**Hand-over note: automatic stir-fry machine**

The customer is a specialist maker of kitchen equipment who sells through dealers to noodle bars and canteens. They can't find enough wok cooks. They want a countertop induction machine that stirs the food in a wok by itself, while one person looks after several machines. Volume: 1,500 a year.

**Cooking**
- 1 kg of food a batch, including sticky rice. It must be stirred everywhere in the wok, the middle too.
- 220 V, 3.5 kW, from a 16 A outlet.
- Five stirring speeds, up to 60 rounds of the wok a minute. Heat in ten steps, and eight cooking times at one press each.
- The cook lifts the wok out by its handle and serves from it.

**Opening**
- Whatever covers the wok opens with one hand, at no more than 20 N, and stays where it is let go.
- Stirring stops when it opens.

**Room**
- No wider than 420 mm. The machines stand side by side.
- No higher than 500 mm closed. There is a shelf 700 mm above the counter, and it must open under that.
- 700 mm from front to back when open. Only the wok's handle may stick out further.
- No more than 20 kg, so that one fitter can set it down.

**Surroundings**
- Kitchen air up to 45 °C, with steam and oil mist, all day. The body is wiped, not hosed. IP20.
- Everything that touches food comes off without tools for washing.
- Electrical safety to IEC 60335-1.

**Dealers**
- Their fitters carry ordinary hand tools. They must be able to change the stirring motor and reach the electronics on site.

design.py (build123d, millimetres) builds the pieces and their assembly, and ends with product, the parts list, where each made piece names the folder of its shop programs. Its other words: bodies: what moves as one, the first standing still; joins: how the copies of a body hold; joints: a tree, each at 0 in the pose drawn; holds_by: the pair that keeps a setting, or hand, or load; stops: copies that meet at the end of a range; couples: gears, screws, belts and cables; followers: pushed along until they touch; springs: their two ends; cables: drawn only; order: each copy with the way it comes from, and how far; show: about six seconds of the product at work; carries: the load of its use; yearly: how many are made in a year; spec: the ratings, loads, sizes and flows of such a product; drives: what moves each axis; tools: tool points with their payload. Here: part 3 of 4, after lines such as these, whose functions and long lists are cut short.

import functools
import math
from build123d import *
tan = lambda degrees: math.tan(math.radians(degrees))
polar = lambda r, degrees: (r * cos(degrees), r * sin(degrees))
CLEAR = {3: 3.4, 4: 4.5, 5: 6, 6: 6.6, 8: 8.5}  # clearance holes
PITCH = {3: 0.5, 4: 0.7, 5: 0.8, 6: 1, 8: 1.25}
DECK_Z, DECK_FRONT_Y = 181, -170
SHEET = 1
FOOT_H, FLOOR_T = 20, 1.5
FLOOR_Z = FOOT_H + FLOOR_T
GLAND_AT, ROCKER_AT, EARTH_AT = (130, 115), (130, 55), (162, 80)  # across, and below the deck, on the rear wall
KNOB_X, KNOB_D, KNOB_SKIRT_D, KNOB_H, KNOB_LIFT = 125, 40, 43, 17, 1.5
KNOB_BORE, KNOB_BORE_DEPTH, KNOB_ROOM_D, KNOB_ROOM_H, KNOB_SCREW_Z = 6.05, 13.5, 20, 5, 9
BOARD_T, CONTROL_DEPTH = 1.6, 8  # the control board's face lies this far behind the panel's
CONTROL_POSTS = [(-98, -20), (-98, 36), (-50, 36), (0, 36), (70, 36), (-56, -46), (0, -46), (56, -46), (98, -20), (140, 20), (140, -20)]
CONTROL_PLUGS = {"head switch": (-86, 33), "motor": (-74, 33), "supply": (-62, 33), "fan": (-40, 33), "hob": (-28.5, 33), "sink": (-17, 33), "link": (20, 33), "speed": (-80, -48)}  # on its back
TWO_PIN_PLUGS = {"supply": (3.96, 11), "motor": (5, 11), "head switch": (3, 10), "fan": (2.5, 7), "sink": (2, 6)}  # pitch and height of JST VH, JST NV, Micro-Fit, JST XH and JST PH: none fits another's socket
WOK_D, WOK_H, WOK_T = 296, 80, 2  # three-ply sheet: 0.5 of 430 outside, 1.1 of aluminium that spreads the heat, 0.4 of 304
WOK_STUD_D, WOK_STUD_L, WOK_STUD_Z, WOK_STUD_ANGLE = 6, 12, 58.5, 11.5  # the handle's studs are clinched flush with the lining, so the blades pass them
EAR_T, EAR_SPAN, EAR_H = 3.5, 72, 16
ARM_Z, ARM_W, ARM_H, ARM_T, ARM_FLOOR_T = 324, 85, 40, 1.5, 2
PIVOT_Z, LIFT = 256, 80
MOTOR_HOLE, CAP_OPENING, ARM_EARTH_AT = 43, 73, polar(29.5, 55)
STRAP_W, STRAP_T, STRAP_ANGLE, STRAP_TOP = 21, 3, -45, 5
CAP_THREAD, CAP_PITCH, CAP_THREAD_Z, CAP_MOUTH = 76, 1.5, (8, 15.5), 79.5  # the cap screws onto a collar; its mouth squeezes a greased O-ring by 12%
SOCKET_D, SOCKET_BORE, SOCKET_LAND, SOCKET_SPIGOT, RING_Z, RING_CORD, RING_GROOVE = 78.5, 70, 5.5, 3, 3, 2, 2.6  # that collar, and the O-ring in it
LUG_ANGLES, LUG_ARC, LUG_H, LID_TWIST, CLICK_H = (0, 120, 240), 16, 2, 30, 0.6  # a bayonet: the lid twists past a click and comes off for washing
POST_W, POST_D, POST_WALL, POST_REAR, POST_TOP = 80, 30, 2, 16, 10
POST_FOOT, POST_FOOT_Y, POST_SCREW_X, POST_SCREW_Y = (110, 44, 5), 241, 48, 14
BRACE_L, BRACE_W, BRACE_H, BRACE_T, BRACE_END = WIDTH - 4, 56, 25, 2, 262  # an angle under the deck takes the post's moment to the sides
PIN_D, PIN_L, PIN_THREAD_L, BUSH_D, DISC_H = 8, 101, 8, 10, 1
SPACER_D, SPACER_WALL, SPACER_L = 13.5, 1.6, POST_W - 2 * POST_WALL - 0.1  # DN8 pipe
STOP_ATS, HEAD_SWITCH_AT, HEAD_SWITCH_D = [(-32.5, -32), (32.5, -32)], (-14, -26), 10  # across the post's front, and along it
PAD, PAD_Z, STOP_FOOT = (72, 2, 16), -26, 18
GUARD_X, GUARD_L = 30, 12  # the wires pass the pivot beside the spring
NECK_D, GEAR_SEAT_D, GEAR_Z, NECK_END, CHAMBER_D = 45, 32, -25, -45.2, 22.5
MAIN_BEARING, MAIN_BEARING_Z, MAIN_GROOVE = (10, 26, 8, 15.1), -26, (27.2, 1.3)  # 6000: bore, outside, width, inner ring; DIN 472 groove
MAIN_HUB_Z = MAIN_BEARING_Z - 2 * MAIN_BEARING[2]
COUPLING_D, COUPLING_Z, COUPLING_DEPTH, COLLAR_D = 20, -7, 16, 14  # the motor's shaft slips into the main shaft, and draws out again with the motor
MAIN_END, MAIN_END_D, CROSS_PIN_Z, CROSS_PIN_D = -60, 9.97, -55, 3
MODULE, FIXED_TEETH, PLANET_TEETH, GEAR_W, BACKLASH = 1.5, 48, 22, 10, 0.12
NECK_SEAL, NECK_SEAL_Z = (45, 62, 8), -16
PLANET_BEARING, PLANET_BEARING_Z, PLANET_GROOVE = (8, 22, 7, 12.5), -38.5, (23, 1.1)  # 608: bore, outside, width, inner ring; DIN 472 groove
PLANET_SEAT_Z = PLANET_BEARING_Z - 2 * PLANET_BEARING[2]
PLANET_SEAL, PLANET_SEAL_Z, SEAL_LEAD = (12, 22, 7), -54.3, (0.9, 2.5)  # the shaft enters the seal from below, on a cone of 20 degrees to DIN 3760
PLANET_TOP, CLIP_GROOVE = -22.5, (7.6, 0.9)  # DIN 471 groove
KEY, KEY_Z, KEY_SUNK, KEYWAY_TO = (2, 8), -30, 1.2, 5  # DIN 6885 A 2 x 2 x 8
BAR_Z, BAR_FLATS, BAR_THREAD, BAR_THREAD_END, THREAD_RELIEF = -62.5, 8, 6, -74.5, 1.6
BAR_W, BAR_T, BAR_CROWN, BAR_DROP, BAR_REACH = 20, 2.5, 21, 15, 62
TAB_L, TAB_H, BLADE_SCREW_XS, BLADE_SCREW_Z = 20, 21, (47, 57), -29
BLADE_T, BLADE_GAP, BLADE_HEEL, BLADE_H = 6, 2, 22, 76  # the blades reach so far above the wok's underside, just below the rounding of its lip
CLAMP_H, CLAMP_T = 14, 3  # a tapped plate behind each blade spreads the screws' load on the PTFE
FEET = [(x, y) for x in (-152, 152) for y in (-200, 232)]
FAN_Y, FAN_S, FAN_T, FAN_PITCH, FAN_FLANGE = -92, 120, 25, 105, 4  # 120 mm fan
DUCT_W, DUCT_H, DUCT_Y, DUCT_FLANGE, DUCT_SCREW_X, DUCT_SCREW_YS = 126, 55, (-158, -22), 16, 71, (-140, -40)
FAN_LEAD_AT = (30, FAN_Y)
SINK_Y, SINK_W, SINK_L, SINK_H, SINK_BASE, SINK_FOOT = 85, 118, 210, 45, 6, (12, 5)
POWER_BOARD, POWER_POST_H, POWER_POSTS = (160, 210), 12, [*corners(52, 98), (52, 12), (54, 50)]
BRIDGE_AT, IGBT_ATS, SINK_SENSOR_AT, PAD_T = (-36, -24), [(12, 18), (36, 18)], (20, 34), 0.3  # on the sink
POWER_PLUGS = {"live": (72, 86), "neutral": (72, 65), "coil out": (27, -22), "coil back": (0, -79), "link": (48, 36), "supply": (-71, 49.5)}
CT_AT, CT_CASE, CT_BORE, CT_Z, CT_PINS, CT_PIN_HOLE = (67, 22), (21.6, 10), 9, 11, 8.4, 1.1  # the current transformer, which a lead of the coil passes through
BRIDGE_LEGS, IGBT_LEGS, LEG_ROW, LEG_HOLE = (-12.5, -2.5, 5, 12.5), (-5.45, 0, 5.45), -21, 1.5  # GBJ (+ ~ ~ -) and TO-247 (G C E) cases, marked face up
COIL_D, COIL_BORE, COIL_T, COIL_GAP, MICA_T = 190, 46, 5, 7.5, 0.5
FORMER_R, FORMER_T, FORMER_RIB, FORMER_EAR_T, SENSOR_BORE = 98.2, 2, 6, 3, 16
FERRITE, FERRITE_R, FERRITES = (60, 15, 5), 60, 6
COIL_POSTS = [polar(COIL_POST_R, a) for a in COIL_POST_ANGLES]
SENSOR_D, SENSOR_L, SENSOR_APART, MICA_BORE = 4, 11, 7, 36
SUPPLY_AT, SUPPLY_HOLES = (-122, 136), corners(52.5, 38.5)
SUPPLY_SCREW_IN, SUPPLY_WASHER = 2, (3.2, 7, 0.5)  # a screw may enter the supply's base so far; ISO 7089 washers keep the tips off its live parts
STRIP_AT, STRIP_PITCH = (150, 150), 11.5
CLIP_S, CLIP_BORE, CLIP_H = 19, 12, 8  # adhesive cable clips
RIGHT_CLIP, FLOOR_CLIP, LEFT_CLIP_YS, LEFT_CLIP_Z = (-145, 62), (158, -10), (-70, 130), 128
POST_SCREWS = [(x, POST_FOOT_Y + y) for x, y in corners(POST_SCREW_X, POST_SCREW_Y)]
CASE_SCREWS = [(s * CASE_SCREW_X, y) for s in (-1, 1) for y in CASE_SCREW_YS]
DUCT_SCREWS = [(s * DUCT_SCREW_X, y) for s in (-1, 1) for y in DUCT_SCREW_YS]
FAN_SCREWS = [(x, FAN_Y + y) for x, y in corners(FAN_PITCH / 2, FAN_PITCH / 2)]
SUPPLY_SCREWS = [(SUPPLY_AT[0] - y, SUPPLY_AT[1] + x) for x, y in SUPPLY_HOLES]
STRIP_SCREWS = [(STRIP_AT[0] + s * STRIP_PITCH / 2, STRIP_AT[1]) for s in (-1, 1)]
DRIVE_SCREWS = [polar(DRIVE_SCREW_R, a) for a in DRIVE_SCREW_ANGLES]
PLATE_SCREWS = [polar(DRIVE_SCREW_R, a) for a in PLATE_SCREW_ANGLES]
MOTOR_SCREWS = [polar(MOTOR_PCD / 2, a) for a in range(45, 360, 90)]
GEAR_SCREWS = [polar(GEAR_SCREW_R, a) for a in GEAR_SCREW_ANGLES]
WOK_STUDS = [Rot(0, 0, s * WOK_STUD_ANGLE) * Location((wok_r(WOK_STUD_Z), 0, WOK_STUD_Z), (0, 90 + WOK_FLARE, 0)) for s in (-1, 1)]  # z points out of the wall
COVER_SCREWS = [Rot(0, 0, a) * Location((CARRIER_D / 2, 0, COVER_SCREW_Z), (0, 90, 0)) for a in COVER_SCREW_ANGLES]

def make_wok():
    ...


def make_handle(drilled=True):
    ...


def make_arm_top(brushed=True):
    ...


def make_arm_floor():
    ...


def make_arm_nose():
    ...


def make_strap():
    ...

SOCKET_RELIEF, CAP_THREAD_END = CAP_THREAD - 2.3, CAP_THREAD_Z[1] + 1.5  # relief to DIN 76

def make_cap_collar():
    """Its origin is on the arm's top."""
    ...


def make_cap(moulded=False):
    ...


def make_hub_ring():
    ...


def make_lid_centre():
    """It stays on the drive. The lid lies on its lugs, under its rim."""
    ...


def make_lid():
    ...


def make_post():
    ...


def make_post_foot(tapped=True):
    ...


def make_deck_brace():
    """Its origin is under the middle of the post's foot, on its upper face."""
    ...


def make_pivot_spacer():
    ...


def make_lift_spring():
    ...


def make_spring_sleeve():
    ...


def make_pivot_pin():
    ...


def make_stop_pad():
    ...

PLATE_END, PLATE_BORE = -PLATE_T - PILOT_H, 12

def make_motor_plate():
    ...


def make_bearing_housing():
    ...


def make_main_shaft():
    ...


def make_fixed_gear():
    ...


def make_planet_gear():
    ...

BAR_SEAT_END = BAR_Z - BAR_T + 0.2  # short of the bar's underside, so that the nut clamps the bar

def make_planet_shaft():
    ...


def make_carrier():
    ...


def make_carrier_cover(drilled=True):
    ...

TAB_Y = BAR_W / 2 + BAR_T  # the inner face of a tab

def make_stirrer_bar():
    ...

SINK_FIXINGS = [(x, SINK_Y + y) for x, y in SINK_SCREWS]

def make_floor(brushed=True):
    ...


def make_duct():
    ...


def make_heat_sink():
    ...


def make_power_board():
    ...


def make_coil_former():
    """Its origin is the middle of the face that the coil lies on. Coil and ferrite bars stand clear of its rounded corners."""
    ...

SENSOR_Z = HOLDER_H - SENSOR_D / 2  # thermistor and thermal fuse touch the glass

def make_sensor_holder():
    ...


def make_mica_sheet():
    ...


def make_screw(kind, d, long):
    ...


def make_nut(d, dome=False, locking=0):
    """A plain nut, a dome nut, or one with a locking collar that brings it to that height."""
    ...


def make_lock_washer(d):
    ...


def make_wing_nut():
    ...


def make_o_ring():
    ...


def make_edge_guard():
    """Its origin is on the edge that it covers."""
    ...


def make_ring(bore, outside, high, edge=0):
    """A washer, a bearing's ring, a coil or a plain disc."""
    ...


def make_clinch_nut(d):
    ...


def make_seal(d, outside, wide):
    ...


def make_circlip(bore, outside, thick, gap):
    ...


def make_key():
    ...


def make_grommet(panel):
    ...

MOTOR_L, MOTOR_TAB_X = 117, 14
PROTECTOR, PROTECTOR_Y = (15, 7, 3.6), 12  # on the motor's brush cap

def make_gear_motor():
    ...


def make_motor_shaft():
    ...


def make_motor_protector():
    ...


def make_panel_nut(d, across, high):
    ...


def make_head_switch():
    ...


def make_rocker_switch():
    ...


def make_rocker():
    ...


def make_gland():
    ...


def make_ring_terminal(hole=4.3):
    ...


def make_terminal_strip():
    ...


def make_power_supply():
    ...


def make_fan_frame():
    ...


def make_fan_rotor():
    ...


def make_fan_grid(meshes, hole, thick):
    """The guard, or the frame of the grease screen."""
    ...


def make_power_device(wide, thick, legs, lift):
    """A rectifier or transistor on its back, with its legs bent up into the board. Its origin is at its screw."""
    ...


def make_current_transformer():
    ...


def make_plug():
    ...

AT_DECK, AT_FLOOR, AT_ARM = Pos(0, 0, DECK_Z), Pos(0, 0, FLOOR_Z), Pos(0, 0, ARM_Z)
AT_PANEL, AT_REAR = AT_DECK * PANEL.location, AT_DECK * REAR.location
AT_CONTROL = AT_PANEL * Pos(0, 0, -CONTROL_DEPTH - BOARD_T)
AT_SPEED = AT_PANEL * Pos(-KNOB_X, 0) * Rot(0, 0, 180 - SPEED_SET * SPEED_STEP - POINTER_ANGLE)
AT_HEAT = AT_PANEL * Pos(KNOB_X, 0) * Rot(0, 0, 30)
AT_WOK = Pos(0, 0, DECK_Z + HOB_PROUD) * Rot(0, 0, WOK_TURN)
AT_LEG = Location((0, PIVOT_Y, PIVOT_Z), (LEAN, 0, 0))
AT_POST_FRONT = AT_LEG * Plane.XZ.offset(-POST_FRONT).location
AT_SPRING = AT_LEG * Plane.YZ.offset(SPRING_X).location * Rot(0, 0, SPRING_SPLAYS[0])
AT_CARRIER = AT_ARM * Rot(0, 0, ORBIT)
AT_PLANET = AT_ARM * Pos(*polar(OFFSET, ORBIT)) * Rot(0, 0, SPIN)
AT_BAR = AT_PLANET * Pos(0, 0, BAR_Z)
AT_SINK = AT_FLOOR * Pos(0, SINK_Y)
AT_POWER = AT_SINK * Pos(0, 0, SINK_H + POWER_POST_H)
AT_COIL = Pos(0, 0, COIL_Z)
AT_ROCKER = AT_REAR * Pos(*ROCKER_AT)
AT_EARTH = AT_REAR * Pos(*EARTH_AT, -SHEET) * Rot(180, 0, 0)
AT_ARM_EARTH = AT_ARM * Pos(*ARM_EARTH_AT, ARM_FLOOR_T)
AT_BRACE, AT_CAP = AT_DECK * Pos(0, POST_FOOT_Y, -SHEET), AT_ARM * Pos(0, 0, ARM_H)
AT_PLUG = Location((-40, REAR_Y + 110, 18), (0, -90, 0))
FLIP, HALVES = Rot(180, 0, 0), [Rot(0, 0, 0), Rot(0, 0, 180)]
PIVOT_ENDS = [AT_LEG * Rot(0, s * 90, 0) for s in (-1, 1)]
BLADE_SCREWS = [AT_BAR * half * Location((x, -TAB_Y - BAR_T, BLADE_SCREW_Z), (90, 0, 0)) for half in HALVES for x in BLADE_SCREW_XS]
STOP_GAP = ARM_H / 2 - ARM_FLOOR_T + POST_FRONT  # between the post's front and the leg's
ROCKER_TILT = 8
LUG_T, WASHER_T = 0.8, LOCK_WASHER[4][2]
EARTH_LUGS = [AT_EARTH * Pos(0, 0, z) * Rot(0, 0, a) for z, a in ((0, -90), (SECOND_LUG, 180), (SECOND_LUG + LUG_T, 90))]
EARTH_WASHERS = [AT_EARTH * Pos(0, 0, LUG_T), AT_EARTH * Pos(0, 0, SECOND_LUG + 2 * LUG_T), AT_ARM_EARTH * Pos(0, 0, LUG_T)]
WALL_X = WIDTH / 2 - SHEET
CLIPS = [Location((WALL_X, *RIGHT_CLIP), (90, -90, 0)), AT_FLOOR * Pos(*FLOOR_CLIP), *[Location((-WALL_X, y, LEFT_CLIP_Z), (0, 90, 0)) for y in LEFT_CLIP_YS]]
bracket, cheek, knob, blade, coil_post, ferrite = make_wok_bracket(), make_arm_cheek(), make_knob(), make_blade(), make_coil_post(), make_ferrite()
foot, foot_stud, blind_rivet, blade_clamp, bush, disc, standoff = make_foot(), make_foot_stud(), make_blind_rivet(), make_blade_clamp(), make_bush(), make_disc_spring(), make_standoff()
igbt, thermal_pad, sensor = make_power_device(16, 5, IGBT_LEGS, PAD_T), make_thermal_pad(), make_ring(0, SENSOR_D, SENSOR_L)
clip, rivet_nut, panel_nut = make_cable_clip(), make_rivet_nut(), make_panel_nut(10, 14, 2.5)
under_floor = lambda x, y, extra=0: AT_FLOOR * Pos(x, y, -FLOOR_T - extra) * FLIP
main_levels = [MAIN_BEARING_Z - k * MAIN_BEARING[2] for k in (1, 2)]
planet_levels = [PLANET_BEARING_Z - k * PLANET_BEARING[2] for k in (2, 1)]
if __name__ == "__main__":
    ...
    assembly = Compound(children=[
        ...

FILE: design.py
        *[at * Location((-1.5 - 16, 0, KNOB_LIFT + KNOB_SCREW_Z), (0, -90, 0)) * make_screw("set", 4, 16) for at in (AT_SPEED, AT_HEAT)],  # Knob screw
        AT_ROCKER * make_rocker_switch(),  # Mains switch-1
        AT_ROCKER * Rot(0, -ROCKER_TILT, 0) * make_rocker(),  # Mains rocker-1
        AT_REAR * Pos(*GLAND_AT) * make_gland(),  # Cord gland-1
        AT_REAR * Pos(*GLAND_AT, -SHEET) * FLIP * make_panel_nut(20, 26, 6),  # Gland nut-1
        AT_PLUG * make_plug(),  # Mains plug-1
        AT_EARTH * Pos(0, 0, -SHEET) * make_ring(0, 4, 12),  # Earth stud-1
        *[at * make_ring_terminal() for at in EARTH_LUGS],  # Earth terminal
        *[at * make_lock_washer(4) for at in EARTH_WASHERS],  # Earth washer
        *[at * Pos(0, 0, WASHER_T) * make_nut(4) for at in EARTH_WASHERS],  # Earth nut
        *[at * clip for at in CLIPS],  # Cable clip
        AT_FLOOR * make_floor(),  # Floor-1
        *[under_floor(x, y) * make_screw("pan", 4, 6) for x, y in CASE_SCREWS],  # Case screw
        *[Pos(x, y, FOOT_H) * foot for x, y in FEET],  # Foot
        *[Pos(x, y, FOOT_H) * foot_stud for x, y in FEET],  # Foot stud
        *[AT_FLOOR * Pos(x, y) * make_nut(8, locking=9.2) for x, y in FEET],  # Foot nut
        under_floor(0, FAN_Y) * make_fan_grid(8, CLEAR[4], 1),  # Fan guard-1
        under_floor(0, FAN_Y, 1) * make_fan_grid(2, 9, 1.5),  # Grease screen-1
        AT_FLOOR * Pos(0, FAN_Y) * make_fan_frame(),  # Fan frame-1
        AT_FLOOR * Pos(0, FAN_Y) * make_fan_rotor(),  # Fan rotor-1
        *[under_floor(x, y, 1) * make_screw("pan", 4, 12) for x, y in FAN_SCREWS],  # Fan screw
        *[AT_FLOOR * Pos(x, y, FAN_FLANGE) * make_nut(4, locking=5) for x, y in FAN_SCREWS],  # Fan nut
        AT_FLOOR * make_duct(),  # Duct-1
        *[AT_FLOOR * Pos(x, y, SHEET) * make_clinch_nut(4) for x, y in DUCT_SCREWS],  # Duct nut
        *[under_floor(x, y) * make_screw("pan", 4, 6) for x, y in DUCT_SCREWS],  # Duct screw
        AT_FLOOR * Pos(*FAN_LEAD_AT, DUCT_H) * make_grommet(SHEET),  # Fan grommet-1
        AT_SINK * make_heat_sink(),  # Heat sink-1
        *[under_floor(x, y) * make_screw("pan", 4, 6) for x, y in SINK_FIXINGS],  # Sink screw
        AT_SINK * Pos(*BRIDGE_AT, SINK_H) * Rot(0, 0, 180) * make_power_device(30, 4.6, BRIDGE_LEGS, 0),  # Bridge rectifier-1
        *[AT_SINK * Pos(x, y, SINK_H) * thermal_pad for x, y in IGBT_ATS],  # Thermal pad
        *[AT_SINK * Pos(x, y, SINK_H + PAD_T) * igbt for x, y in IGBT_ATS],  # IGBT
        *[AT_SINK * Pos(*at, SINK_H + z) * make_screw("pan", 3, 10) for at, z in [(BRIDGE_AT, 4.6), *[(at, PAD_T + 5) for at in IGBT_ATS]]],  # Device screw
        AT_SINK * Pos(*SINK_SENSOR_AT, SINK_H) * make_ring_terminal(3.2),  # Sink thermistor-1
        AT_SINK * Pos(*SINK_SENSOR_AT, SINK_H + LUG_T) * make_screw("pan", 3, 6),  # Thermistor screw-1
        *[AT_SINK * Pos(x, y, SINK_H) * standoff for x, y in POWER_POSTS],  # Power board standoff
        AT_POWER * make_power_board(),  # Power board-1
        AT_POWER * Pos(*CT_AT, BOARD_T) * make_current_transformer(),  # Current transformer-1
        *[AT_POWER * Pos(x, y, BOARD_T) * make_screw("pan", 3, 6) for x, y in POWER_POSTS],  # Power board screw
        AT_FLOOR * Pos(*SUPPLY_AT) * Rot(0, 0, 90) * make_power_supply(),  # Power supply-1
        *[under_floor(x, y) * make_ring(*SUPPLY_WASHER) for x, y in SUPPLY_SCREWS],  # Supply washer
        *[under_floor(x, y, SUPPLY_WASHER[2]) * make_screw("pan", 3, 4) for x, y in SUPPLY_SCREWS],  # Supply screw
        AT_FLOOR * Pos(*STRIP_AT) * make_terminal_strip(),  # Terminal strip-1
        *[under_floor(x, y) * make_clinch_nut(3) for x, y in STRIP_SCREWS],  # Strip nut
        *[AT_FLOOR * Pos(x, y, 4) * make_screw("pan", 3, 8) for x, y in STRIP_SCREWS],  # Strip screw
        *[AT_FLOOR * Pos(x, y) * coil_post for x, y in COIL_POSTS],  # Coil post
        *[under_floor(x, y) * make_screw("pan", 4, 12) for x, y in COIL_POSTS],  # Coil post screw
        AT_COIL * make_coil_former(),  # Coil former-1
        *[AT_COIL * Pos(x, y) * make_screw("pan", 4, 12) for x, y in COIL_POSTS],  # Former screw
        *[AT_COIL * Rot(0, 0, 360 * k / FERRITES) * Pos(FERRITE_R, 0, -FORMER_T) * ferrite for k in range(FERRITES)],  # Ferrite bar
        AT_COIL * make_ring(COIL_BORE, COIL_D, COIL_T),  # Coil-1
        AT_COIL * Pos(0, 0, COIL_T) * make_mica_sheet(),  # Mica sheet-1
        AT_COIL * make_sensor_holder(),  # Sensor holder-1
        AT_COIL * Location((-SENSOR_L / 2, -SENSOR_APART / 2, SENSOR_Z), (0, 90, 0)) * sensor,  # Hob thermistor-1
        AT_COIL * Location((-SENSOR_L / 2, SENSOR_APART / 2, SENSOR_Z), (0, 90, 0)) * sensor,  # Thermal fuse-1
        AT_LEG * make_post(),  # Post-1
        AT_DECK * Pos(0, POST_FOOT_Y) * make_post_foot(),  # Post foot-1
        AT_BRACE * make_deck_brace(),  # Deck brace-1
        *[AT_DECK * Pos(x, y, -SHEET - BRACE_T) * FLIP * make_screw("cap", 5, 8) for x, y in POST_SCREWS],  # Post screw
        AT_BRACE * make_grommet(BRACE_T),  # Post grommet-1
        AT_LEG * Pos(GUARD_X, POST_REAR - POST_WALL / 2, POST_TOP) * make_edge_guard(),  # Edge guard-1
        PIVOT_ENDS[1] * make_pivot_spacer(),  # Pivot spacer-1
        AT_SPRING * make_lift_spring(),  # Lift spring-1
        PIVOT_ENDS[1] * Pos(0, 0, SPACER_L / 2) * make_spring_sleeve(),  # Spring sleeve-1
        *[end * Pos(0, 0, POST_W / 2) * bush for end in PIVOT_ENDS],  # Pivot bush
        *[AT_POST_FRONT * Pos(*at) * rivet_nut for at in STOP_ATS],  # Stop nut
        *[AT_POST_FRONT * Pos(*at, STOP_GAP - 2.8) * make_screw("hexagon", 4, 12) for at in STOP_ATS],  # Stop screw
        AT_POST_FRONT * Pos(*HEAD_SWITCH_AT) * make_head_switch(),  # Head switch-1
        AT_POST_FRONT * Pos(*HEAD_SWITCH_AT, -POST_WALL) * FLIP * panel_nut,  # Head switch nut-1
        AT_POST_FRONT * Pos(*HEAD_SWITCH_AT, STOP_GAP - 9.8) * make_ring(0, 4, 9.8),  # Head switch plunger-1
        AT_LEG * Location((0, POST_REAR, PAD_Z), (-90, 0, 0)) * make_stop_pad(),  # Stop pad-1
        PIVOT_ENDS[1] * make_pivot_pin(),  # Pivot pin-1
        *[end * Pos(0, 0, ARM_W / 2) * disc for end in PIVOT_ENDS],  # Disc spring
        *[end * Pos(0, 0, ARM_W / 2 + DISC_H) * make_nut(8, True) for end in PIVOT_ENDS],  # Pivot nut
        AT_ARM * make_arm_top(),  # Arm top-1
        AT_ARM * make_arm_floor(),  # Arm floor-1
        *[AT_ARM * Pos(s * (ARM_W - ARM_T) / 2, 0) * cheek for s in (-1, 1)],  # Arm cheek
        AT_ARM * make_arm_nose(),  # Arm nose-1
        AT_ARM * Rot(0, 0, STRAP_ANGLE) * make_strap(),  # Strap-1
        AT_ARM_EARTH * Pos(0, 0, -ARM_FLOOR_T) * make_ring(0, 4, 8),  # Arm earth stud-1
        AT_ARM_EARTH * Rot(0, 0, 90) * make_ring_terminal(),  # Arm earth terminal-1
        AT_CAP * make_cap_collar(),  # Cap collar-1
        AT_CAP * Pos(0, 0, RING_Z) * make_o_ring(),  # Cap seal-1
        AT_CAP * make_cap(),  # Cap-1
        AT_ARM * make_hub_ring(),  # Hub ring-1
        AT_ARM * make_lid_centre(),  # Lid centre-1
        AT_ARM * make_lid(),  # Lid-1
        AT_ARM * make_gear_motor(),  # Gear motor-1
        AT_CARRIER * make_motor_shaft(),  # Motor shaft-1
        AT_ARM * Pos(0, PROTECTOR_Y, MOTOR_L) * make_motor_protector(),  # Motor protector-1
        AT_ARM * make_motor_plate(),  # Motor plate-1
        *[AT_ARM * Pos(x, y, PLATE_END) * FLIP * make_screw("sunk", 4, 12) for x, y in MOTOR_SCREWS],  # Motor screw
        AT_ARM * make_bearing_housing(),  # Bearing housing-1
        *[AT_ARM * Pos(x, y) * make_screw("sunk", 3, 8) for x, y in PLATE_SCREWS],  # Plate screw

        *[AT_ARM * Pos(x, y, ARM_FLOOR_T) * make_lock_washer(4) for x, y in DRIVE_SCREWS],  # Drive washer
        *[AT_ARM * Pos(x, y, ARM_FLOOR_T + WASHER_T) * make_screw("cap", 4, 12) for x, y in DRIVE_SCREWS],  # Drive screw
        *[AT_ARM * Pos(0, 0, z) * make_ring(MAIN_BEARING[3] + 0.2, MAIN_BEARING[1], MAIN_BEARING[2], 0.3) for z in main_levels],  # Main bearing outer
        *[AT_ARM * Pos(0, 0, z) * make_ring(MAIN_BEARING[0], MAIN_BEARING[3], MAIN_BEARING[2], 0.3) for z in main_levels],  # Main bearing inner
        AT_ARM * Pos(0, 0, MAIN_HUB_Z - 1.2) * make_circlip(21.6, MAIN_GROOVE[0], 1.2, 5.3),  # Main circlip-1
        AT_CARRIER * make_main_shaft(),  # Main shaft-1
        AT_ARM * make_fixed_gear(),  # Fixed gear-1
        *[AT_ARM * Pos(x, y, GEAR_Z - GEAR_W) * FLIP * make_screw("cap", 3, 16) for x, y in GEAR_SCREWS],  # Gear screw
        AT_CARRIER * make_carrier(),  # Carrier-1
        AT_CARRIER * Location((0, COUPLING_D / 2, CROSS_PIN_Z), (90, 0, 0)) * make_ring(1.8, CROSS_PIN_D, COUPLING_D),  # Carrier pin-1
        AT_CARRIER * make_carrier_cover(),  # Carrier cover-1
        *[AT_CARRIER * at * make_screw("sunk", 2.9, 9.5) for at in COVER_SCREWS],  # Cover screw
        AT_ARM * Pos(0, 0, NECK_SEAL_Z) * FLIP * make_seal(*NECK_SEAL),  # Neck seal-1
        *[AT_PLANET * Pos(0, 0, z) * make_ring(PLANET_BEARING[3] + 0.2, PLANET_BEARING[1], PLANET_BEARING[2], 0.3) for z in planet_levels],  # Planet bearing outer
        *[AT_PLANET * Pos(0, 0, z) * make_ring(PLANET_BEARING[0], PLANET_BEARING[3], PLANET_BEARING[2], 0.3) for z in planet_levels],  # Planet bearing inner
        *[AT_PLANET * Pos(0, 0, z) * make_circlip(18, PLANET_GROOVE[0], 1, 5.1) for z in (PLANET_SEAT_Z - 1, PLANET_BEARING_Z)],  # Planet circlip
        AT_PLANET * Pos(0, 0, PLANET_SEAL_Z - PLANET_SEAL[2]) * make_seal(*PLANET_SEAL),  # Planet seal-1
        AT_PLANET * make_planet_shaft(),  # Planet shaft-1
        AT_PLANET * Pos(PLANET_BEARING[0] / 2 - KEY_SUNK, 0, KEY_Z) * make_key(),  # Planet key-1
        AT_PLANET * make_planet_gear(),  # Planet gear-1
        AT_PLANET * Pos(0, 0, GEAR_Z) * make_circlip(CLIP_GROOVE[0], 10.6, 0.8, 1.8),  # Gear circlip-1
        AT_BAR * make_stirrer_bar(),  # Stirrer bar-1
        AT_BAR * Pos(0, 0, -BAR_T) * FLIP * make_wing_nut(),  # Bar nut-1
        *[AT_BAR * half * Location((0, BLADE_T - TAB_Y, 0), (90, 0, 0)) * blade for half in HALVES],  # Blade
        *[AT_BAR * half * Location((0, BLADE_T + CLAMP_T - TAB_Y, 0), (90, 0, 0)) * blade_clamp for half in HALVES],  # Blade clamp
        *[at * make_screw("button", 3, 12) for at in BLADE_SCREWS],  # Blade screw
        AT_WOK * make_wok(),  # Wok-1
        AT_WOK * make_handle(),  # Handle-1
        *[AT_WOK * at * Pos(0, 0, -WOK_T) * make_ring(0, WOK_STUD_D, WOK_STUD_L) for at in WOK_STUDS],  # Handle stud
        *[AT_WOK * at * Pos(0, 0, EAR_T) * make_nut(WOK_STUD_D, True) for at in WOK_STUDS],  # Handle nut
    ])


# The product

STEEL, BRUSHED = "stainless steel 304", "brushed stainless steel"
copies = lambda name, count: [f"{name}-{k}" for k in range(1, count + 1)]
spot = lambda place, x=0, y=0, z=0: [round(v, 3) for v in (place * Pos(x, y, z)).position]
way = lambda place, x=0, y=0, z=1: [round(v, 5) for v in (place * Pos(x, y, z)).position - place.position]
thread = lambda d, start, end, male=False, pitch=None: {"male": male, "d": d, "pitch": pitch or PITCH[d], "from": list(start), "to": list(end)}
made = lambda name, material, finish, **more: {name: {"folder": name.lower().replace(" ", "_"), "material": material, "finish": finish, **more}}
bought = lambda name, what, material, finish, grams, **more: {name: {"bought": what, "material": material, "finish": finish, "grams": grams, **more}}
standard = lambda what, *names: {name: {"bought": what, "finish": "stainless steel"} for name in names}
clinched = lambda what, *names: {name: {"bought": what, "material": "hardened stainless steel 17-4PH", "finish": "stainless steel"} for name in names}  # the kind made for stainless sheet, which they must be harder than
put = lambda names, start, travel, **more: {"put": [names] if isinstance(names, str) else names, "from": list(start), "travel": travel, **more}
first = lambda name: {"put": [name]}
hinge = lambda name, on, place, **more: {"name": name, "type": "hinge", "on": on, "moves": name, "at": spot(place), "axis": way(place), **more}
ABOVE, BELOW, OUT_OF_PANEL, INTO_PANEL = (0, 0, 1), (0, 0, -1), way(AT_PANEL), way(AT_PANEL, z=-1)

MOTOR = "brushed DC motor with planetary gearbox 100:1, 42 mm, keyed shaft, 24 V 2.8 A, 60 rpm, 5 N m"
FAN = "fan with brushless motor, 120 x 120 x 25, 24 V 3.8 W, 2300 rpm, 135 m3/h"
ENCODER = "rotary encoder EC11 with 20 detents, 6 mm shaft with a flat"
SELECTOR = "rotary switch, 6 positions at 36 degrees, 1 pole, M10 bush, solder lugs"
MAINS_SWITCH = "rectangular rocker switch 31 x 25, cut-out 28.5 x 22, 2-pole, 250 V 20 A"
PLUNGER_SWITCH = "sealed plunger switch M10 x 0.75, normally open, closes at 0.8 of 3 mm travel, 30 V 5 A"
GLAND = "cable gland M20 x 1.5, cable 7 to 13 mm, nylon, IP68"
RUBBER_FOOT = "rubber foot with stud 30 x 20, M8 x 20, 39 kg"
PANEL_NUT, SPRING_WASHER = "panel nut M10 x 0.75, 14 across flats", "spring lock washer M4, DIN 127 B, 4.1 x 7.6 x 0.9"

pieces = {
    **made("Shell", STEEL, BRUSHED),
    **made("Left side", STEEL, BRUSHED),
    **made("Right side", STEEL, BRUSHED),
    **made("Hob seat", STEEL, "stainless steel"),
    **made("Hob rim", "silicone", "#26282b rubber"),
    **made("Wok bracket", STEEL, BRUSHED),
    **made("Overlay", "PC", "#1d1c1f plastic"),
    **made("Display window", "PC", "#1d1c1f smoked plastic"),
    **made("Lamp window", "PC", "#1d1c1f smoked plastic"),
    **made("Keypad", "silicone", "#7c6a38 rubber"),
    **made("Knob", "aluminium 6061-T6", "#d9a97e anodised aluminium", threads=[thread(4, (-KNOB_D / 2, 0, KNOB_SCREW_Z), (-KNOB_BORE / 2, 0, KNOB_SCREW_Z))]),
    **made("Control board", "FR4", "green"),
    **made("Floor", STEEL, "stainless steel"),
    **made("Duct", STEEL, "stainless steel"),
    **made("Heat sink", "aluminium 6063-T6", "aluminium"),
    **made("Power board", "FR4", "green"),
    **made("Coil post", "aluminium 6061-T6", "aluminium"),
    **made("Coil former", "PBT-GF30 V0", "black plastic"),
    **made("Sensor holder", "silicone", "white rubber"),
    **made("Post", STEEL, BRUSHED),
    **made("Post foot", STEEL, BRUSHED),
    **made("Deck brace", STEEL, "stainless steel"),
    **made("Pivot spacer", STEEL, "stainless steel"),
    **made("Lift spring", "spring steel", "zinc steel", flexible=True),  # patented wire, EN 10270-1 DH, coated against the steam
    **made("Spring sleeve", "acetal (POM)", "white plastic"),
    **made("Pivot pin", STEEL, "stainless steel", threads=[thread(8, (0, 0, s * PIN_L / 2), (0, 0, s * (PIN_L / 2 - PIN_THREAD_L)), True) for s in (-1, 1)]),
    **made("Stop pad", "rubber NBR", "black rubber"),  # 90 Shore A
    **made("Arm top", STEEL, BRUSHED),
    **made("Arm floor", STEEL, BRUSHED),
    **made("Arm cheek", STEEL, BRUSHED),
    **made("Arm nose", STEEL, BRUSHED),
    **made("Strap", STEEL, BRUSHED),
    **made("Cap collar", STEEL, "stainless steel", threads=[thread(CAP_THREAD, (0, 0, CAP_THREAD_Z[1] - 1), (0, 0, CAP_THREAD_Z[0] + 0.2), True, CAP_PITCH)]),
    **made("Cap", "PA6-GF30", "#3a3c40 plastic", threads=[thread(CAP_THREAD, (0, 0, CAP_THREAD_Z[0]), (0, 0, CAP_THREAD_END), False, CAP_PITCH)]),
    **made("Hub ring", "silicone", "black rubber"),
    **made("Lid", "PPSU", "clear"),
    **made("Lid centre", "PPSU", "clear"),
    **made("Motor plate", "phenolic laminate", "#6b4226 plastic"),  # it keeps the heat of the housing, which hangs in the steam, from the motor
    **made("Bearing housing", "aluminium 6061-T6", "#3a3c40 anodised aluminium"),
    **made("Main shaft", STEEL, "stainless steel"),
    **made("Fixed gear", "case-hardening steel 16MnCr5", "steel"),
    **made("Planet gear", "case-hardening steel 16MnCr5", "steel"),
    **made("Planet shaft", STEEL, "stainless steel", threads=[thread(BAR_THREAD, (0, 0, BAR_THREAD_END), (0, 0, BAR_SEAT_END - THREAD_RELIEF), True)]),
    **made("Carrier", "aluminium A380", "#3a3c40 paint"),  # the coat is PTFE
    **made("Carrier cover", "PPS-GF40", "#3a3c40 plastic"),
    **made("Stirrer bar", STEEL, "stainless steel"),
    **made("Blade", "PTFE", "white plastic"),
    **made("Blade clamp", STEEL, "stainless steel", threads=[thread(3, (x, BLADE_SCREW_Z, 0), (x, BLADE_SCREW_Z, CLAMP_T)) for x in BLADE_SCREW_XS]),
    **made("Wok", "stainless steel 430", "#8a7a58 steel", inside="#2b2d33 paint"),
    **made("Handle", STEEL, "#857650 steel"),
    **bought("Hob glass", "glass-ceramic hob plate 284 x 4, black, ground edge", "glass-ceramic", "#0c0c0e enamel", 655),  # black right through, with no coat
    **bought("Bracket rivet", "closed-end blind rivet 4 x 8, dome, stainless, grip 2.5 to 4.5", "stainless steel", "stainless steel", 1.2, set=True),
    **bought("Heat encoder", ENCODER, "zinc", "zinc steel", 4),
    **bought("Heat encoder shaft", ENCODER, "zinc", "zinc steel", 2),
    **bought("Speed switch", SELECTOR, "PA6", "black plastic", 9, threads=[thread(10, (0, 0, 0.5), (0, 0, 7), True, 0.75)]),
    **bought("Speed switch shaft", SELECTOR, "steel", "zinc steel", 4),
    **bought("Speed switch nut", PANEL_NUT, "brass", "nickel plated", 2, threads=[thread(10, (0, 0, 0), (0, 0, 2.5), False, 0.75)]),
    **bought("Head switch nut", PANEL_NUT, "brass", "nickel plated", 2, threads=[thread(10, (0, 0, 0), (0, 0, 2.5), False, 0.75)]),
    **bought("Mains switch", MAINS_SWITCH, "PA6", "black plastic", 12),
    **bought("Mains rocker", MAINS_SWITCH, "PA6", "red plastic", 2),
    **bought("Cord gland", GLAND, "PA6", "black plastic", 9, threads=[thread(20, (0, 0, 0), (0, 0, -8), True, 1.5)]),
    **bought("Gland nut", "lock nut M20 x 1.5 for a cable gland, nylon", "PA6", "black plastic", 2, threads=[thread(20, (0, 0, 0), (0, 0, 6), False, 1.5)]),
    **bought("Mains plug", "mains plug 250 V 16 A with earth, moulded on a cord 3 x 2.5 mm2", "PVC", "black plastic", 50),
    **bought("Earth terminal", "ring terminal M4 for 2.5 mm2 earth wire, crimped", "copper", "tinned", 0.9),
    **bought("Arm earth terminal", "ring terminal M4 for 1.5 mm2 earth wire, crimped", "copper", "tinned", 0.7),
    **bought("Foot", RUBBER_FOOT, "rubber", "black rubber", 14),
    **bought("Foot stud", RUBBER_FOOT, "steel", "zinc steel", 17, threads=[thread(8, (0, 0, 0), (0, 0, 20), True)]),
    **bought("Fan guard", "punched fan guard 120 mm, steel", "steel", "zinc steel", 45),
    **bought("Grease screen", "washable fan filter 120 mm, mesh on a magnet frame", "ferrite magnet", "black plastic", 25),
    **bought("Cable clip", "self-adhesive cable clip 19 x 19, for a bundle of 12 mm", "PA6", "white plastic", 1),
    **bought("Edge guard", "edge trim for 2 mm sheet, a clip 12 long", "PVC", "black plastic", 0.3),
    **bought("Stop nut", "blind rivet nut M4, reduced head, sheet 0.5-3, stainless", "stainless steel", "stainless steel", 1.1, set=True, threads=[thread(4, (0, 0, -5.5), (0, 0, -10))]),
    **bought("Earth washer", SPRING_WASHER, "stainless spring steel 301", "stainless steel", 0.2),
    **bought("Drive washer", SPRING_WASHER, "stainless spring steel 301", "stainless steel", 0.2),
    **bought("Fan frame", FAN, "PBT-GF30", "black plastic", 101.5),
    **bought("Fan rotor", FAN, "PBT-GF30", "dark grey plastic", 70),
    **bought("Bridge rectifier", "bridge rectifier GBJ3510, 1000 V 35 A", "epoxy", "black plastic", 7),
    **bought("IGBT", "IGBT with diode, 650 V 75 A, TO-247", "epoxy", "black plastic", 6),
    **bought("Current transformer", "current transformer 1:1000 on a ferrite ring, 70 A, 100 kHz, bore 9", "ferrite", "black plastic", 9),
    **bought("Thermal pad", "insulating thermal pad TO-247, 22 x 28 x 0.3", "silicone", "grey rubber", 0.4),
    **bought("Sink thermistor", "NTC thermistor 100 kohm in a ring lug M3", "copper", "tinned", 1),
    **bought("Power board standoff", "brass standoff M3, 12 high, with a stud 6 long", "brass", "brass", 2.6,
             threads=[thread(3, (0, 0, 0), (0, 0, -6), True), thread(3, (0, 0, POWER_POST_H), (0, 0, POWER_POST_H - 7))]),
    **bought("Power supply", "enclosed power supply 24 V 108 W, 4.5 A, 129 x 97 x 30", "aluminium", "aluminium", 340, threads=[thread(3, (x, y, 0), (x, y, SUPPLY_SCREW_IN)) for x, y in SUPPLY_HOLES]),
    **bought("Terminal strip", "terminal strip, 3 poles, 6 mm2, 450 V, 41 A", "PA6", "white plastic", 18),
    **bought("Ferrite bar", "ferrite bar 60 x 15 x 5, MnZn", "ferrite", "dark grey", 22),
    **bought("Coil", "induction coil 190 mm, bonded litz wire, 40 uH, 40 A, 220 V 3500 W", "copper", "copper", 520),
    **bought("Mica sheet", "mica disc 194 x 0.5 for an induction coil", "mica", "#b9b2a0 plastic", 30),
    **bought("Hob thermistor", "NTC thermistor 100 kohm, 300 C, in a sleeve 4 x 11", "glass", "#c9752b glass", 0.5),
    **bought("Thermal fuse", "thermal fuse 280 C, holds 250 C, 4 x 11, sleeved", "brass", "tinned", 1),
    **bought("Post grommet", "open rubber grommet, bore 12, for a 16 mm hole in a 2 mm plate", "rubber", "black rubber", 1.2, flexible=True),
    **bought("Fan grommet", "open rubber grommet, bore 12, for a 16 mm hole in a 1 mm plate", "rubber", "black rubber", 1.1, flexible=True),
    "Cap seal": {"bought": f"ORING {CAP_THREAD}x{RING_CORD}", "material": "silicone", "finish": "red rubber"},
    **bought("Pivot bush", "flanged plain bush 8 x 10 x 5.5, flange 15, plastic", "acetal (POM)", "dark grey plastic", 0.4),
    **bought("Disc spring", "disc spring DIN 2093 A, 16 x 8.2 x 0.9, 1010 N", "stainless spring steel 301", "stainless steel", 1),
    **bought("Head switch", PLUNGER_SWITCH, "brass", "nickel plated", 6, threads=[thread(10, (0, 0, 0), (0, 0, -6), True, 0.75)]),
    **bought("Head switch plunger", PLUNGER_SWITCH, "stainless steel", "stainless steel", 1),
    **bought("Gear motor", MOTOR, "steel and zinc", "grey zinc steel", 690, threads=[thread(4, (x, y, 0), (x, y, 8)) for x, y in MOTOR_SCREWS]),
    **bought("Motor shaft", MOTOR, "steel C45", "steel", 12),
    **bought("Motor protector", "bimetal thermal protector 15 x 7 x 3.6, opens at 100 C, resets itself, 24 V 5 A", "PBT-GF30", "white plastic", 1.5),
    **bought("Main circlip", "bore circlip DIN 472 26 x 1.2, groove 27.2 x 1.3", "spring steel", "blackened steel", 1.5, flexible=True),
    **bought("Planet circlip", "bore circlip DIN 472 22 x 1, groove 23 x 1.1", "spring steel", "blackened steel", 1, flexible=True),
    **bought("Gear circlip", "shaft circlip DIN 471 8 x 0.8, groove 7.6 x 0.9", "spring steel", "blackened steel", 0.2, flexible=True),
    **bought("Cover screw", "countersunk tapping screw ISO 14586 2.9 x 9.5, stainless", "stainless steel", "stainless steel", 0.4, threads=[thread(2.9, (0, 0, -1.7), (0, 0, -9.5), True, -1.1)]),
    **bought("Carrier pin", "slotted spring pin ISO 8752 3 x 20", "stainless spring steel 301", "stainless steel", 0.7),
    **bought("Planet key", "parallel key DIN6885 A 2 x 2 x 8", "steel C45", "steel", 0.2),
    **bought("Neck seal", "radial shaft seal 45 x 62 x 8, FKM", "rubber FKM", "brown rubber", 16),
    **bought("Planet seal", "radial shaft seal 12 x 22 x 7, FKM", "rubber FKM", "brown rubber", 3),
    **clinched("CLINCH M3", "Strip nut"),
    **clinched("CLINCH M4", "Case nut", "Duct nut"),
    **clinched("STANDOFF M3x8", "Panel standoff"),
    **clinched("STUD M4x8", "Arm earth stud"),
    **clinched("STUD M4x12", "Earth stud"),
    **clinched("STUD M6x12", "Handle stud"),
    **standard("ISO7045 M3x4", "Supply screw"),
    **standard("ISO7045 M3x6", "Control board screw", "Thermistor screw", "Power board screw"),
    **standard("ISO7045 M3x8", "Strip screw"),
    **standard("ISO7045 M3x10", "Device screw"),
    **standard("ISO7045 M4x6", "Case screw", "Duct screw", "Sink screw"),
    **standard("ISO7045 M4x12", "Fan screw", "Coil post screw", "Former screw"),
    **standard("ISO10642 M3x8", "Plate screw"),
    **standard("ISO10642 M4x12", "Motor screw"),
    **standard("ISO4762 M3x16", "Gear screw"),
    **standard("ISO4762 M4x12", "Drive screw"),
    **standard("ISO4762 M5x8", "Post screw"),
    **standard("ISO4026 M4x16", "Knob screw"),
    **standard("ISO4017 M4x12", "Stop screw"),
    **standard("ISO7380 M3x12", "Blade screw"),
    **standard("ISO7089 M3", "Supply washer"),
    **standard("ISO4032 M4", "Earth nut"),
    **standard("ISO10511 M4", "Fan nut"),
    **standard("ISO7040 M8", "Foot nut"),
    **standard("DIN315 M6", "Bar nut"),
    **standard("DIN1587 M6", "Handle nut"),
    **standard("DIN1587 M8", "Pivot nut"),
    **standard("BEARING 6000", "Main bearing outer", "Main bearing inner"),
    **standard("BEARING 608", "Planet bearing outer", "Planet bearing inner"),
}

bodies = {
    "frame": ["Shell-1"],
    "head": ["Arm top-1", "Arm floor-1", *copies("Arm cheek", 2), "Arm nose-1", "Strap-1", "Arm earth stud-1", "Arm earth terminal-1", "Earth washer-3", "Earth nut-3", "Cap collar-1", "Cap seal-1", "Cap-1",
             "Hub ring-1", "Lid centre-1", "Lid-1", "Gear motor-1", "Motor protector-1", "Motor plate-1", *copies("Motor screw", 4), "Bearing housing-1", *copies("Plate screw", 3), *copies("Drive washer", 3), *copies("Drive screw", 3),
             *copies("Main bearing outer", 2), "Main circlip-1", "Fixed gear-1", *copies("Gear screw", 3), "Pivot pin-1", *copies("Disc spring", 2), *copies("Pivot nut", 2)],
    "orbit": ["Motor shaft-1", "Main shaft-1", *copies("Main bearing inner", 2), "Carrier-1", "Carrier pin-1", "Carrier cover-1", *copies("Cover screw", 3), "Neck seal-1",
              *copies("Planet bearing outer", 2), *copies("Planet circlip", 2), "Planet seal-1"],
    "spin": ["Planet shaft-1", *copies("Planet bearing inner", 2), "Planet key-1", "Planet gear-1", "Gear circlip-1", "Stirrer bar-1", "Bar nut-1", *copies("Blade", 2), *copies("Blade clamp", 2), *copies("Blade screw", 4)],
    "speed knob": ["Knob-1", "Knob screw-1", "Speed switch shaft-1"],
    "heat knob": ["Knob-2", "Knob screw-2", "Heat encoder shaft-1"],
    "fan": ["Fan rotor-1"],
    "rocker": ["Mains rocker-1"],
    "plunger": ["Head switch plunger-1"],
}

each = lambda name, count, other, how: [[copy, other, how] for copy in copies(name, count)]
joins = [
    *[[copy, "Shell-1", "weld"] for copy in ("Left side-1", "Right side-1", "Hob seat-1", "Deck brace-1")],  # TIG at the corners, ground and brushed; spot welds under the deck
    *[[copy, "Left side-1" if k < 4 else "Right side-1", "press"] for k, copy in enumerate(copies("Case nut", 8))],
    *each("Panel standoff", len(CONTROL_POSTS), "Shell-1", "press"), ["Earth stud-1", "Shell-1", "press"], *each("Handle stud", 2, "Wok-1", "press"),
    ["Hob rim-1", "Hob seat-1", "glue"], ["Hob rim-1", "Shell-1", "glue"], ["Hob glass-1", "Hob rim-1", "glue"], ["Keypad-1", "Shell-1", "glue"],  # neutral-curing (alkoxy) silicone adhesive keeps spills out; the keypad only along its rim
    ["Overlay-1", "Shell-1", "glue"], ["Display window-1", "Shell-1", "glue"], ["Lamp window-1", "Shell-1", "glue"],
    *[[clip, wall, "glue"] for clip, wall in zip(copies("Cable clip", 4), ("Right side-1", "Floor-1", "Left side-1", "Left side-1"))],  # adhesive backing
    ["Wok-1", "Hob glass-1", "rests"], ["Mains switch-1", "Shell-1", "snap"], ["Fan grommet-1", "Duct-1", "snap"], ["Post grommet-1", "Deck brace-1", "snap"], ["Grease screen-1", "Fan guard-1", "magnet"],
    ["Heat encoder-1", "Control board-1", "solder"], ["Bridge rectifier-1", "Power board-1", "solder"], *each("IGBT", 2, "Power board-1", "solder"),
    ["Current transformer-1", "Power board-1", "solder"],
    *each("Duct nut", 4, "Duct-1", "press"), *each("Strip nut", 2, "Floor-1", "press"),
    *each("Ferrite bar", FERRITES, "Coil former-1", "glue"), ["Coil-1", "Coil former-1", "glue"], ["Mica sheet-1", "Coil-1", "glue"],
    ["Post-1", "Post foot-1", "weld"], *each("Pivot bush", 2, "Post-1", "press"), ["Stop pad-1", "Post-1", "glue"], ["Edge guard-1", "Post-1", "clamp"],
    *each("Pivot nut", 2, "Pivot pin-1", "glue"), *[[f"Stop screw-{k}", f"Stop nut-{k}", "glue"] for k in (1, 2)], *each("Post screw", 4, "Post foot-1", "glue"), *each("Motor screw", 4, "Gear motor-1", "glue"),
    *each("Plate screw", 3, "Bearing housing-1", "glue"), *each("Gear screw", 3, "Bearing housing-1", "glue"), *[[f"Blade screw-{k + 1}", f"Blade clamp-{k // 2 + 1}", "glue"] for k in range(4)],
    ["Post foot-1", "Shell-1", "glue"], ["Carrier cover-1", "Carrier-1", "glue"], ["Main shaft-1", "Carrier-1", "glue"],
    *[[cheek, other, "weld"] for cheek in copies("Arm cheek", 2) for other in ("Arm top-1", "Arm floor-1", "Arm nose-1")],  # TIG, in a jig
    ["Arm nose-1", "Arm top-1", "weld"], ["Arm nose-1", "Arm floor-1", "weld"], ["Strap-1", "Arm nose-1", "weld"], ["Cap collar-1", "Arm top-1", "weld"],
    ["Arm earth stud-1", "Arm floor-1", "press"], ["Lid-1", "Lid centre-1", "snap"], ["Motor protector-1", "Gear motor-1", "glue"],
    *each("Main bearing outer", 2, "Bearing housing-1", "press"), *each("Main bearing inner", 2, "Main shaft-1", "press"),
    *each("Planet bearing outer", 2, "Carrier-1", "press"), *each("Planet bearing inner", 2, "Planet shaft-1", "press"),
    ["Carrier pin-1", "Carrier-1", "press"], ["Neck seal-1", "Carrier cover-1", "press"], ["Planet seal-1", "Carrier-1", "press"],
]

UP_THE_LEG, LIFT_AXIS = Vector(way(AT_LEG)), (-1, 0, 0)
order = [
    first("Shell-1"), put(copies("Panel standoff", len(CONTROL_POSTS)), OUT_OF_PANEL, 12), put("Hob seat-1", BELOW, 170), put("Deck brace-1", BELOW, 170), put("Earth stud-1", (0, 1, 0), 20),
    {"group": "left side", "steps": [first("Left side-1"), put(copies("Case nut", 8)[:4], ABOVE, 6)]}, put("@left side", (-1, 0, 0), 30),
    {"group": "right side", "steps": [first("Right side-1"), put(copies("Case nut", 8)[4:], ABOVE, 6)]}, put("@right side", (1, 0, 0), 30),
    put(copies("Wok bracket", 2), ABOVE, 10), put(copies("Bracket rivet", 6), ABOVE, 15), put("Hob rim-1", ABOVE, 10), put("Hob glass-1", ABOVE, 10),
    {"group": "post", "steps": [
        first("Post foot-1"), put("Post-1", ABOVE, 10), put(copies("Stop nut", 2), way(AT_POST_FRONT), 15), put(copies("Stop screw", 2), way(AT_POST_FRONT), 15),
        put(["Head switch-1", "Head switch plunger-1"], way(AT_POST_FRONT), 25), {"put": ["Head switch nut-1"], "path": [list(Vector(way(AT_POST_FRONT)) * -18), list(UP_THE_LEG * 50)]},
        {"group": "spring", "steps": [first("Pivot spacer-1"), put("Lift spring-1", (-1, 0, 0), SPACER_L), put("Spring sleeve-1", (1, 0, 0), 20)]},
        put("@spring", UP_THE_LEG, 60), put("Pivot bush-1", (-1, 0, 0), 10), put("Pivot bush-2", (1, 0, 0), 10), put("Edge guard-1", UP_THE_LEG, 10), put("Stop pad-1", way(AT_POST_FRONT, z=-1), 5)]},
    put("Post grommet-1", ABOVE, 10), put("@post", ABOVE, 10), put(copies("Post screw", 4), BELOW, 12),
    put("Keypad-1", INTO_PANEL, 12),
    {"group": "control board", "steps": [first("Control board-1"), put(["Heat encoder-1", "Heat encoder shaft-1"], OUT_OF_PANEL, 8)]},
    put("@control board", INTO_PANEL, 18), put(copies("Control board screw", len(CONTROL_POSTS)), INTO_PANEL, 8),
    put(["Speed switch-1", "Speed switch shaft-1"], INTO_PANEL, 18), put("Speed switch nut-1", OUT_OF_PANEL, 18), put("Overlay-1", OUT_OF_PANEL, 18), put(["Display window-1", "Lamp window-1"], OUT_OF_PANEL, 5),
    put(copies("Knob", 2), OUT_OF_PANEL, 16), put("Knob screw-1", way(AT_SPEED, -1, 0, 0), 22), put("Knob screw-2", way(AT_HEAT, -1, 0, 0), 22),
    put("Cord gland-1", (0, 1, 0), 12), put("Gland nut-1", (0, -1, 0), 12), put(["Mains switch-1", "Mains rocker-1"], (0, 1, 0), 30), put("Mains plug-1", ABOVE, 10),
    *[put(copy, (0, -1, 0), 20) for copy in ("Earth terminal-1", "Earth washer-1", "Earth nut-1", "Earth terminal-2", "Earth terminal-3", "Earth washer-2", "Earth nut-2")],
    {"put": ["Cable clip-1"], "path": [[-25, 0, 0], [0, 0, -130]]}, {"put": ["Cable clip-3", "Cable clip-4"], "path": [[25, 0, 0], [0, 0, -130]]},
    {"group": "floor", "steps": [
        first("Floor-1"), put(copies("Strip nut", 2), BELOW, 5), put([*copies("Foot", 4), *copies("Foot stud", 4)], BELOW, 25), put(copies("Foot nut", 4), ABOVE, 25),
        put(["Fan frame-1", "Fan rotor-1"], ABOVE, 10), put("Fan guard-1", BELOW, 5), put(copies("Fan screw", 4), BELOW, 15),
        put("Fan nut-1", ABOVE, 8), put("Fan nut-2", ABOVE, 8), put("Fan nut-3", ABOVE, 8), put("Fan nut-4", ABOVE, 8), put("Grease screen-1", BELOW, 8), put("Cable clip-2", ABOVE, 10),
        {"group": "duct", "steps": [first("Duct-1"), put(copies("Duct nut", 4), ABOVE, 5)]}, put("@duct", ABOVE, 30), put(copies("Duct screw", 4), BELOW, 10), put("Fan grommet-1", ABOVE, 10),
        {"group": "inverter", "steps": [
            first("Heat sink-1"), put(copies("Thermal pad", 2), ABOVE, 5), put(["Bridge rectifier-1", *copies("IGBT", 2), "Sink thermistor-1"], ABOVE, 5),
            put([*copies("Device screw", 3), "Thermistor screw-1"], ABOVE, 12), put(copies("Power board standoff", len(POWER_POSTS)), ABOVE, 10),
            {"group": "power board", "steps": [first("Power board-1"), put("Current transformer-1", ABOVE, 5)]}, put("@power board", ABOVE, 8), put(copies("Power board screw", len(POWER_POSTS)), ABOVE, 8)]},
        put("@inverter", ABOVE, 10), put(copies("Sink screw", 4), BELOW, 10), put("Power supply-1", ABOVE, 10), put(copies("Supply washer", 4), BELOW, 6), put(copies("Supply screw", 4), BELOW, 6),
        put("Terminal strip-1", ABOVE, 10), put(copies("Strip screw", 2), ABOVE, 25), put(copies("Coil post", 4), ABOVE, 10), put(copies("Coil post screw", 4), BELOW, 15),
        {"group": "coil", "steps": [
            first("Coil former-1"), put(copies("Ferrite bar", FERRITES), BELOW, 10), put("Coil-1", ABOVE, 10), put("Sensor holder-1", ABOVE, 15), put("Mica sheet-1", ABOVE, 8),
            put(["Hob thermistor-1", "Thermal fuse-1"], ABOVE, 8)]},
        put("@coil", ABOVE, 10), put(copies("Former screw", 4), ABOVE, 15)]},
    put("@floor", BELOW, 170), put(copies("Case screw", 8), BELOW, 10),
    {"group": "wok", "steps": [first("Wok-1"), put("Handle-1", way(AT_WOK, 1, 0, 0), 20),
                               *[put(f"Handle {name}-{k + 1}", way(AT_WOK * at, z=side), 14) for name, side in (("stud", -1), ("nut", 1)) for k, at in enumerate(WOK_STUDS)]]},
    put("@wok", ABOVE, 90),
    {"group": "head", "steps": [
        first("Arm floor-1"), put("Arm earth stud-1", BELOW, 10), put("Arm cheek-1", (-1, 0, 0), 10), put("Arm cheek-2", (1, 0, 0), 10),
        {"group": "arm top", "steps": [first("Arm top-1"), put("Cap collar-1", ABOVE, 8)]}, put("@arm top", ABOVE, 20), put("Arm nose-1", (0, -1, 0), 30), put("Strap-1", (*polar(1, STRAP_ANGLE), 0), 10),
        {"put": ["Arm earth terminal-1"], "path": [[0, 0, 10], [-ARM_EARTH_AT[0], -ARM_EARTH_AT[1], 0], [0, 0, 60]]}, put("Earth washer-3", ABOVE, 60), put("Earth nut-3", ABOVE, 60), put("Hub ring-1", BELOW, 10), put("Lid centre-1", BELOW, 20),
        {"group": "drive", "steps": [
            first("Bearing housing-1"), put(["Main bearing outer-1", "Main bearing inner-1"], BELOW, 25), put(["Main bearing outer-2", "Main bearing inner-2"], BELOW, 15), put("Main circlip-1", BELOW, 8),
            put("Main shaft-1", ABOVE, 60),  # pressed home on its head, with the inner rings backed up from below
            {"group": "cover", "steps": [first("Carrier cover-1"), put("Neck seal-1", BELOW, 12)]}, put("@cover", BELOW, 50), put("Fixed gear-1", BELOW, 40), put(copies("Gear screw", 3), BELOW, 20),
            {"group": "carrier", "steps": [
                first("Carrier-1"), put("Planet circlip-1", BELOW, 12), put(["Planet bearing outer-1", "Planet bearing inner-1"], ABOVE, 25), put(["Planet bearing outer-2", "Planet bearing inner-2"], ABOVE, 15),
                put("Planet circlip-2", ABOVE, 8), put("Planet seal-1", BELOW, 12), put("Planet shaft-1", BELOW, 45), put("Planet key-1", way(AT_PLANET, 1, 0, 0), 5), put("Planet gear-1", ABOVE, 20), put("Gear circlip-1", ABOVE, 6)]},
            put("@carrier", BELOW, 50), put("Carrier pin-1", way(AT_CARRIER, 0, -1, 0), 22), *[put(f"Cover screw-{k + 1}", way(AT_CARRIER * at), 12) for k, at in enumerate(COVER_SCREWS)],
            {"group": "motor", "steps": [{"put": ["Gear motor-1", "Motor shaft-1"]}, put("Motor protector-1", ABOVE, 8), put("Motor plate-1", BELOW, 25), put(copies("Motor screw", 4), BELOW, 20)]},
            put("@motor", ABOVE, 25), put(copies("Plate screw", 3), ABOVE, 15)]},
        put("@drive", BELOW, 200), put(copies("Drive washer", 3), ABOVE, 60), put(copies("Drive screw", 3), ABOVE, 70), put("Cap seal-1", ABOVE, 90), put("Cap-1", ABOVE, 90),
        put("Lid-1", BELOW, 80, turn={"at": spot(AT_ARM), "axis": ABOVE, "angle": LID_TWIST}),
        {"group": "stirrer", "steps": [
            first("Stirrer bar-1"), put(copies("Blade", 2), BELOW, 25), put(copies("Blade clamp", 2), BELOW, 20), *[put(f"Blade screw-{k + 1}", way(at), 16) for k, at in enumerate(BLADE_SCREWS)]]},
        put("@stirrer", BELOW, 15), put("Bar nut-1", BELOW, 12)]},
    put("@head", way(AT_LEG * Rot(-LIFT, 0, 0)), 90, turn={"at": spot(AT_LEG), "axis": LIFT_AXIS, "angle": LIFT}),  # it goes on raised, where the spring is slack
    put("Pivot pin-1", (1, 0, 0), PIN_L),
    put("Disc spring-1", (-1, 0, 0), 12), put("Disc spring-2", (1, 0, 0), 12), put("Pivot nut-1", (-1, 0, 0), 12), put("Pivot nut-2", (1, 0, 0), 12),
]


def wire(d, colour, *corners, moving=0):
    """A wire in straight runs, bent at each corner; so many of the last corners lift with the head."""
    points, fixed = [Vector(*corner) for corner in corners], len(corners) - moving
    ways = [(b - a).normalized() for a, b in zip(points, points[1:])]
    through = [(0, points[0], ways[0])]
    for k, (a, b) in enumerate(zip(ways, ways[1:]), 1):
        tangent = BEND * d * tan(a.get_angle(b) / 2)
        through += [(k, points[k] - a * tangent, a), (k, points[k] + b * tangent, b)] if tangent > 0.5 * d else [(k, points[k], (a + b).normalized())]
    through.append((len(ways), points[-1], ways[-1]))
    return {"d": d, "finish": f"{colour} rubber", "through": [["frame" if k < fixed else "head", [round(v, 2) for v in at], [round(v, 4) for v in along]] for k, at, along in through]}


def loom(d, colours, starts, corners, ends, moving=0):
    """Wires side by side, each from its own terminal to its own."""
    beside = lambda k: Vector(1, 0, 1) * (1.05 * d * ((len(colours) - 1) / 2 - k))
    return [wire(d, colour, *starts[k], *[beside(k) + tuple(corner) for corner in corners], *ends[k][::-1], moving=moving) for k, colour in enumerate(colours)]


def bundled(trunk, row, d, starts):
    """Wires leave their plug, join a harness in one row of it, and keep their places round its corners."""
    points, paths = [Vector(*corner) for corner in trunk], []
    ways = [(b - a).normalized() for a, b in zip(points, points[1:])]
    for k, start in enumerate(starts):
        path = [Vector(start[-1][0], points[0].Y + row, points[0].Z + 1.05 * d * ((len(starts) - 1) / 2 - k) * ways[0].X)]
        for corner, a, b in zip(points[1:], ways, ways[1:] + ways[-1:]):
            path.append(path[-1] + a * ((corner - path[-1]).dot(a + b) / a.dot(a + b)))
        paths.append([*start, *map(tuple, path)])
    return paths


BEND, CORD_D, LITZ_D, MAINS_D, EARTH_D, LOW_D, SIGNAL_D = 3.3, 10, 4.5, 3.6, 2.4, 2, 1.3  # bend radius in diameters; wires of 2.5, 1.5, 0.75 and 0.25 mm2
LIVE, NEUTRAL, EARTH, PAIR = "brown", "blue", "#9db52c", ("red", "black")
pins = lambda place, at, count, pitch, z, out: [[spot(place, at[0] + pitch * (k - (count - 1) / 2), at[1], z + step) for step in (0, out)] for k in range(count)]
# Leads are listed from pin 1, which on the back of the control board lies toward +x.
control_pair = lambda name, out: pins(AT_CONTROL, CONTROL_PLUGS[name], 2, -TWO_PIN_PLUGS[name][0], -TWO_PIN_PLUGS[name][1], TWO_PIN_PLUGS[name][1] - out)
control_xh = lambda name, count: pins(AT_CONTROL, CONTROL_PLUGS[name], count, -2.5, -7, -12)
power_vh = lambda name: pins(AT_POWER, POWER_PLUGS[name], 2, 7.92, 23.8, 14)
power_screw = lambda name, up=0: spot(AT_POWER, *POWER_PLUGS[name], 11.7 + up)
supply_screw = lambda k: [spot(AT_FLOOR, SUPPLY_AT[0] + 40.5 - 9.5 * k, SUPPLY_AT[1] + 55, z) for z in (17, 45)]  # L, N, earth, -, -, +, +
strip_pole = lambda k, y, z=0: spot(AT_FLOOR, STRIP_AT[0] + (k - 1) * STRIP_PITCH, STRIP_AT[1] + y, 4.5 + z)
cord_core = lambda k, inward=0: spot(AT_REAR, GLAND_AT[0] + (k - 1) * 3.2, GLAND_AT[1] + (2 if k == 1 else -1), -10 - inward)
rocker_tab = lambda x, y, inward=0: spot(AT_ROCKER, x, y, -26 - inward)
speed_lug = lambda r, angle, out: [spot(AT_PANEL * Pos(-KNOB_X, 0), *polar(r, angle), -21.5 - step) for step in (0, out)]
lug = lambda place, out: [spot(place, 16 + step, 0, 2) for step in (0, out)]
up_the_post = lambda x, y: [(x, POST_FOOT_Y + y, DECK_Z - BRACE_H - 11), (x, POST_FOOT_Y + y, DECK_Z + POST_FOOT[2])]
past_the_pivot = lambda x: [spot(AT_LEG, GUARD_X + x, y, z) for y, z in ((11.3, -22), (11.3, 11), (-6, 50), (-6, 104))]
ARM_MIDDLE, BESIDE_MOTOR, MOTOR_TOP, THROUGH_CT = ARM_Z + ARM_H / 2, 23.5, ARM_Z + MOTOR_L + 2.6, BOARD_T + CT_Z
to_motor_top = lambda x, y: [(x, 60, ARM_MIDDLE), (x, y, ARM_MIDDLE), (x, y, MOTOR_TOP)]
CLIP_X, CLIP_Z = WALL_X - CLIP_H, FLOOR_Z + CLIP_H

# All that runs from the shell to the floor has slack at the right edge: with the machine on that side, the floor folds out with its wires on.
TO_FLOOR = [(0, RIGHT_CLIP[0], 96), (CLIP_X, RIGHT_CLIP[0], 96), (CLIP_X, RIGHT_CLIP[0], 36), (122, -95, CLIP_Z), (FLOOR_CLIP[0], -45, CLIP_Z), (FLOOR_CLIP[0], FLOOR_CLIP[1] + 25, CLIP_Z)]
TO_POST = [(0, -135, LEFT_CLIP_Z), (-CLIP_X, -135, LEFT_CLIP_Z), (-CLIP_X, 190, LEFT_CLIP_Z), (-60, POST_FOOT_Y - 10, LEFT_CLIP_Z)]
TO_MOTOR = bundled(TO_POST, -1.5, LOW_D, control_pair("motor", 25))
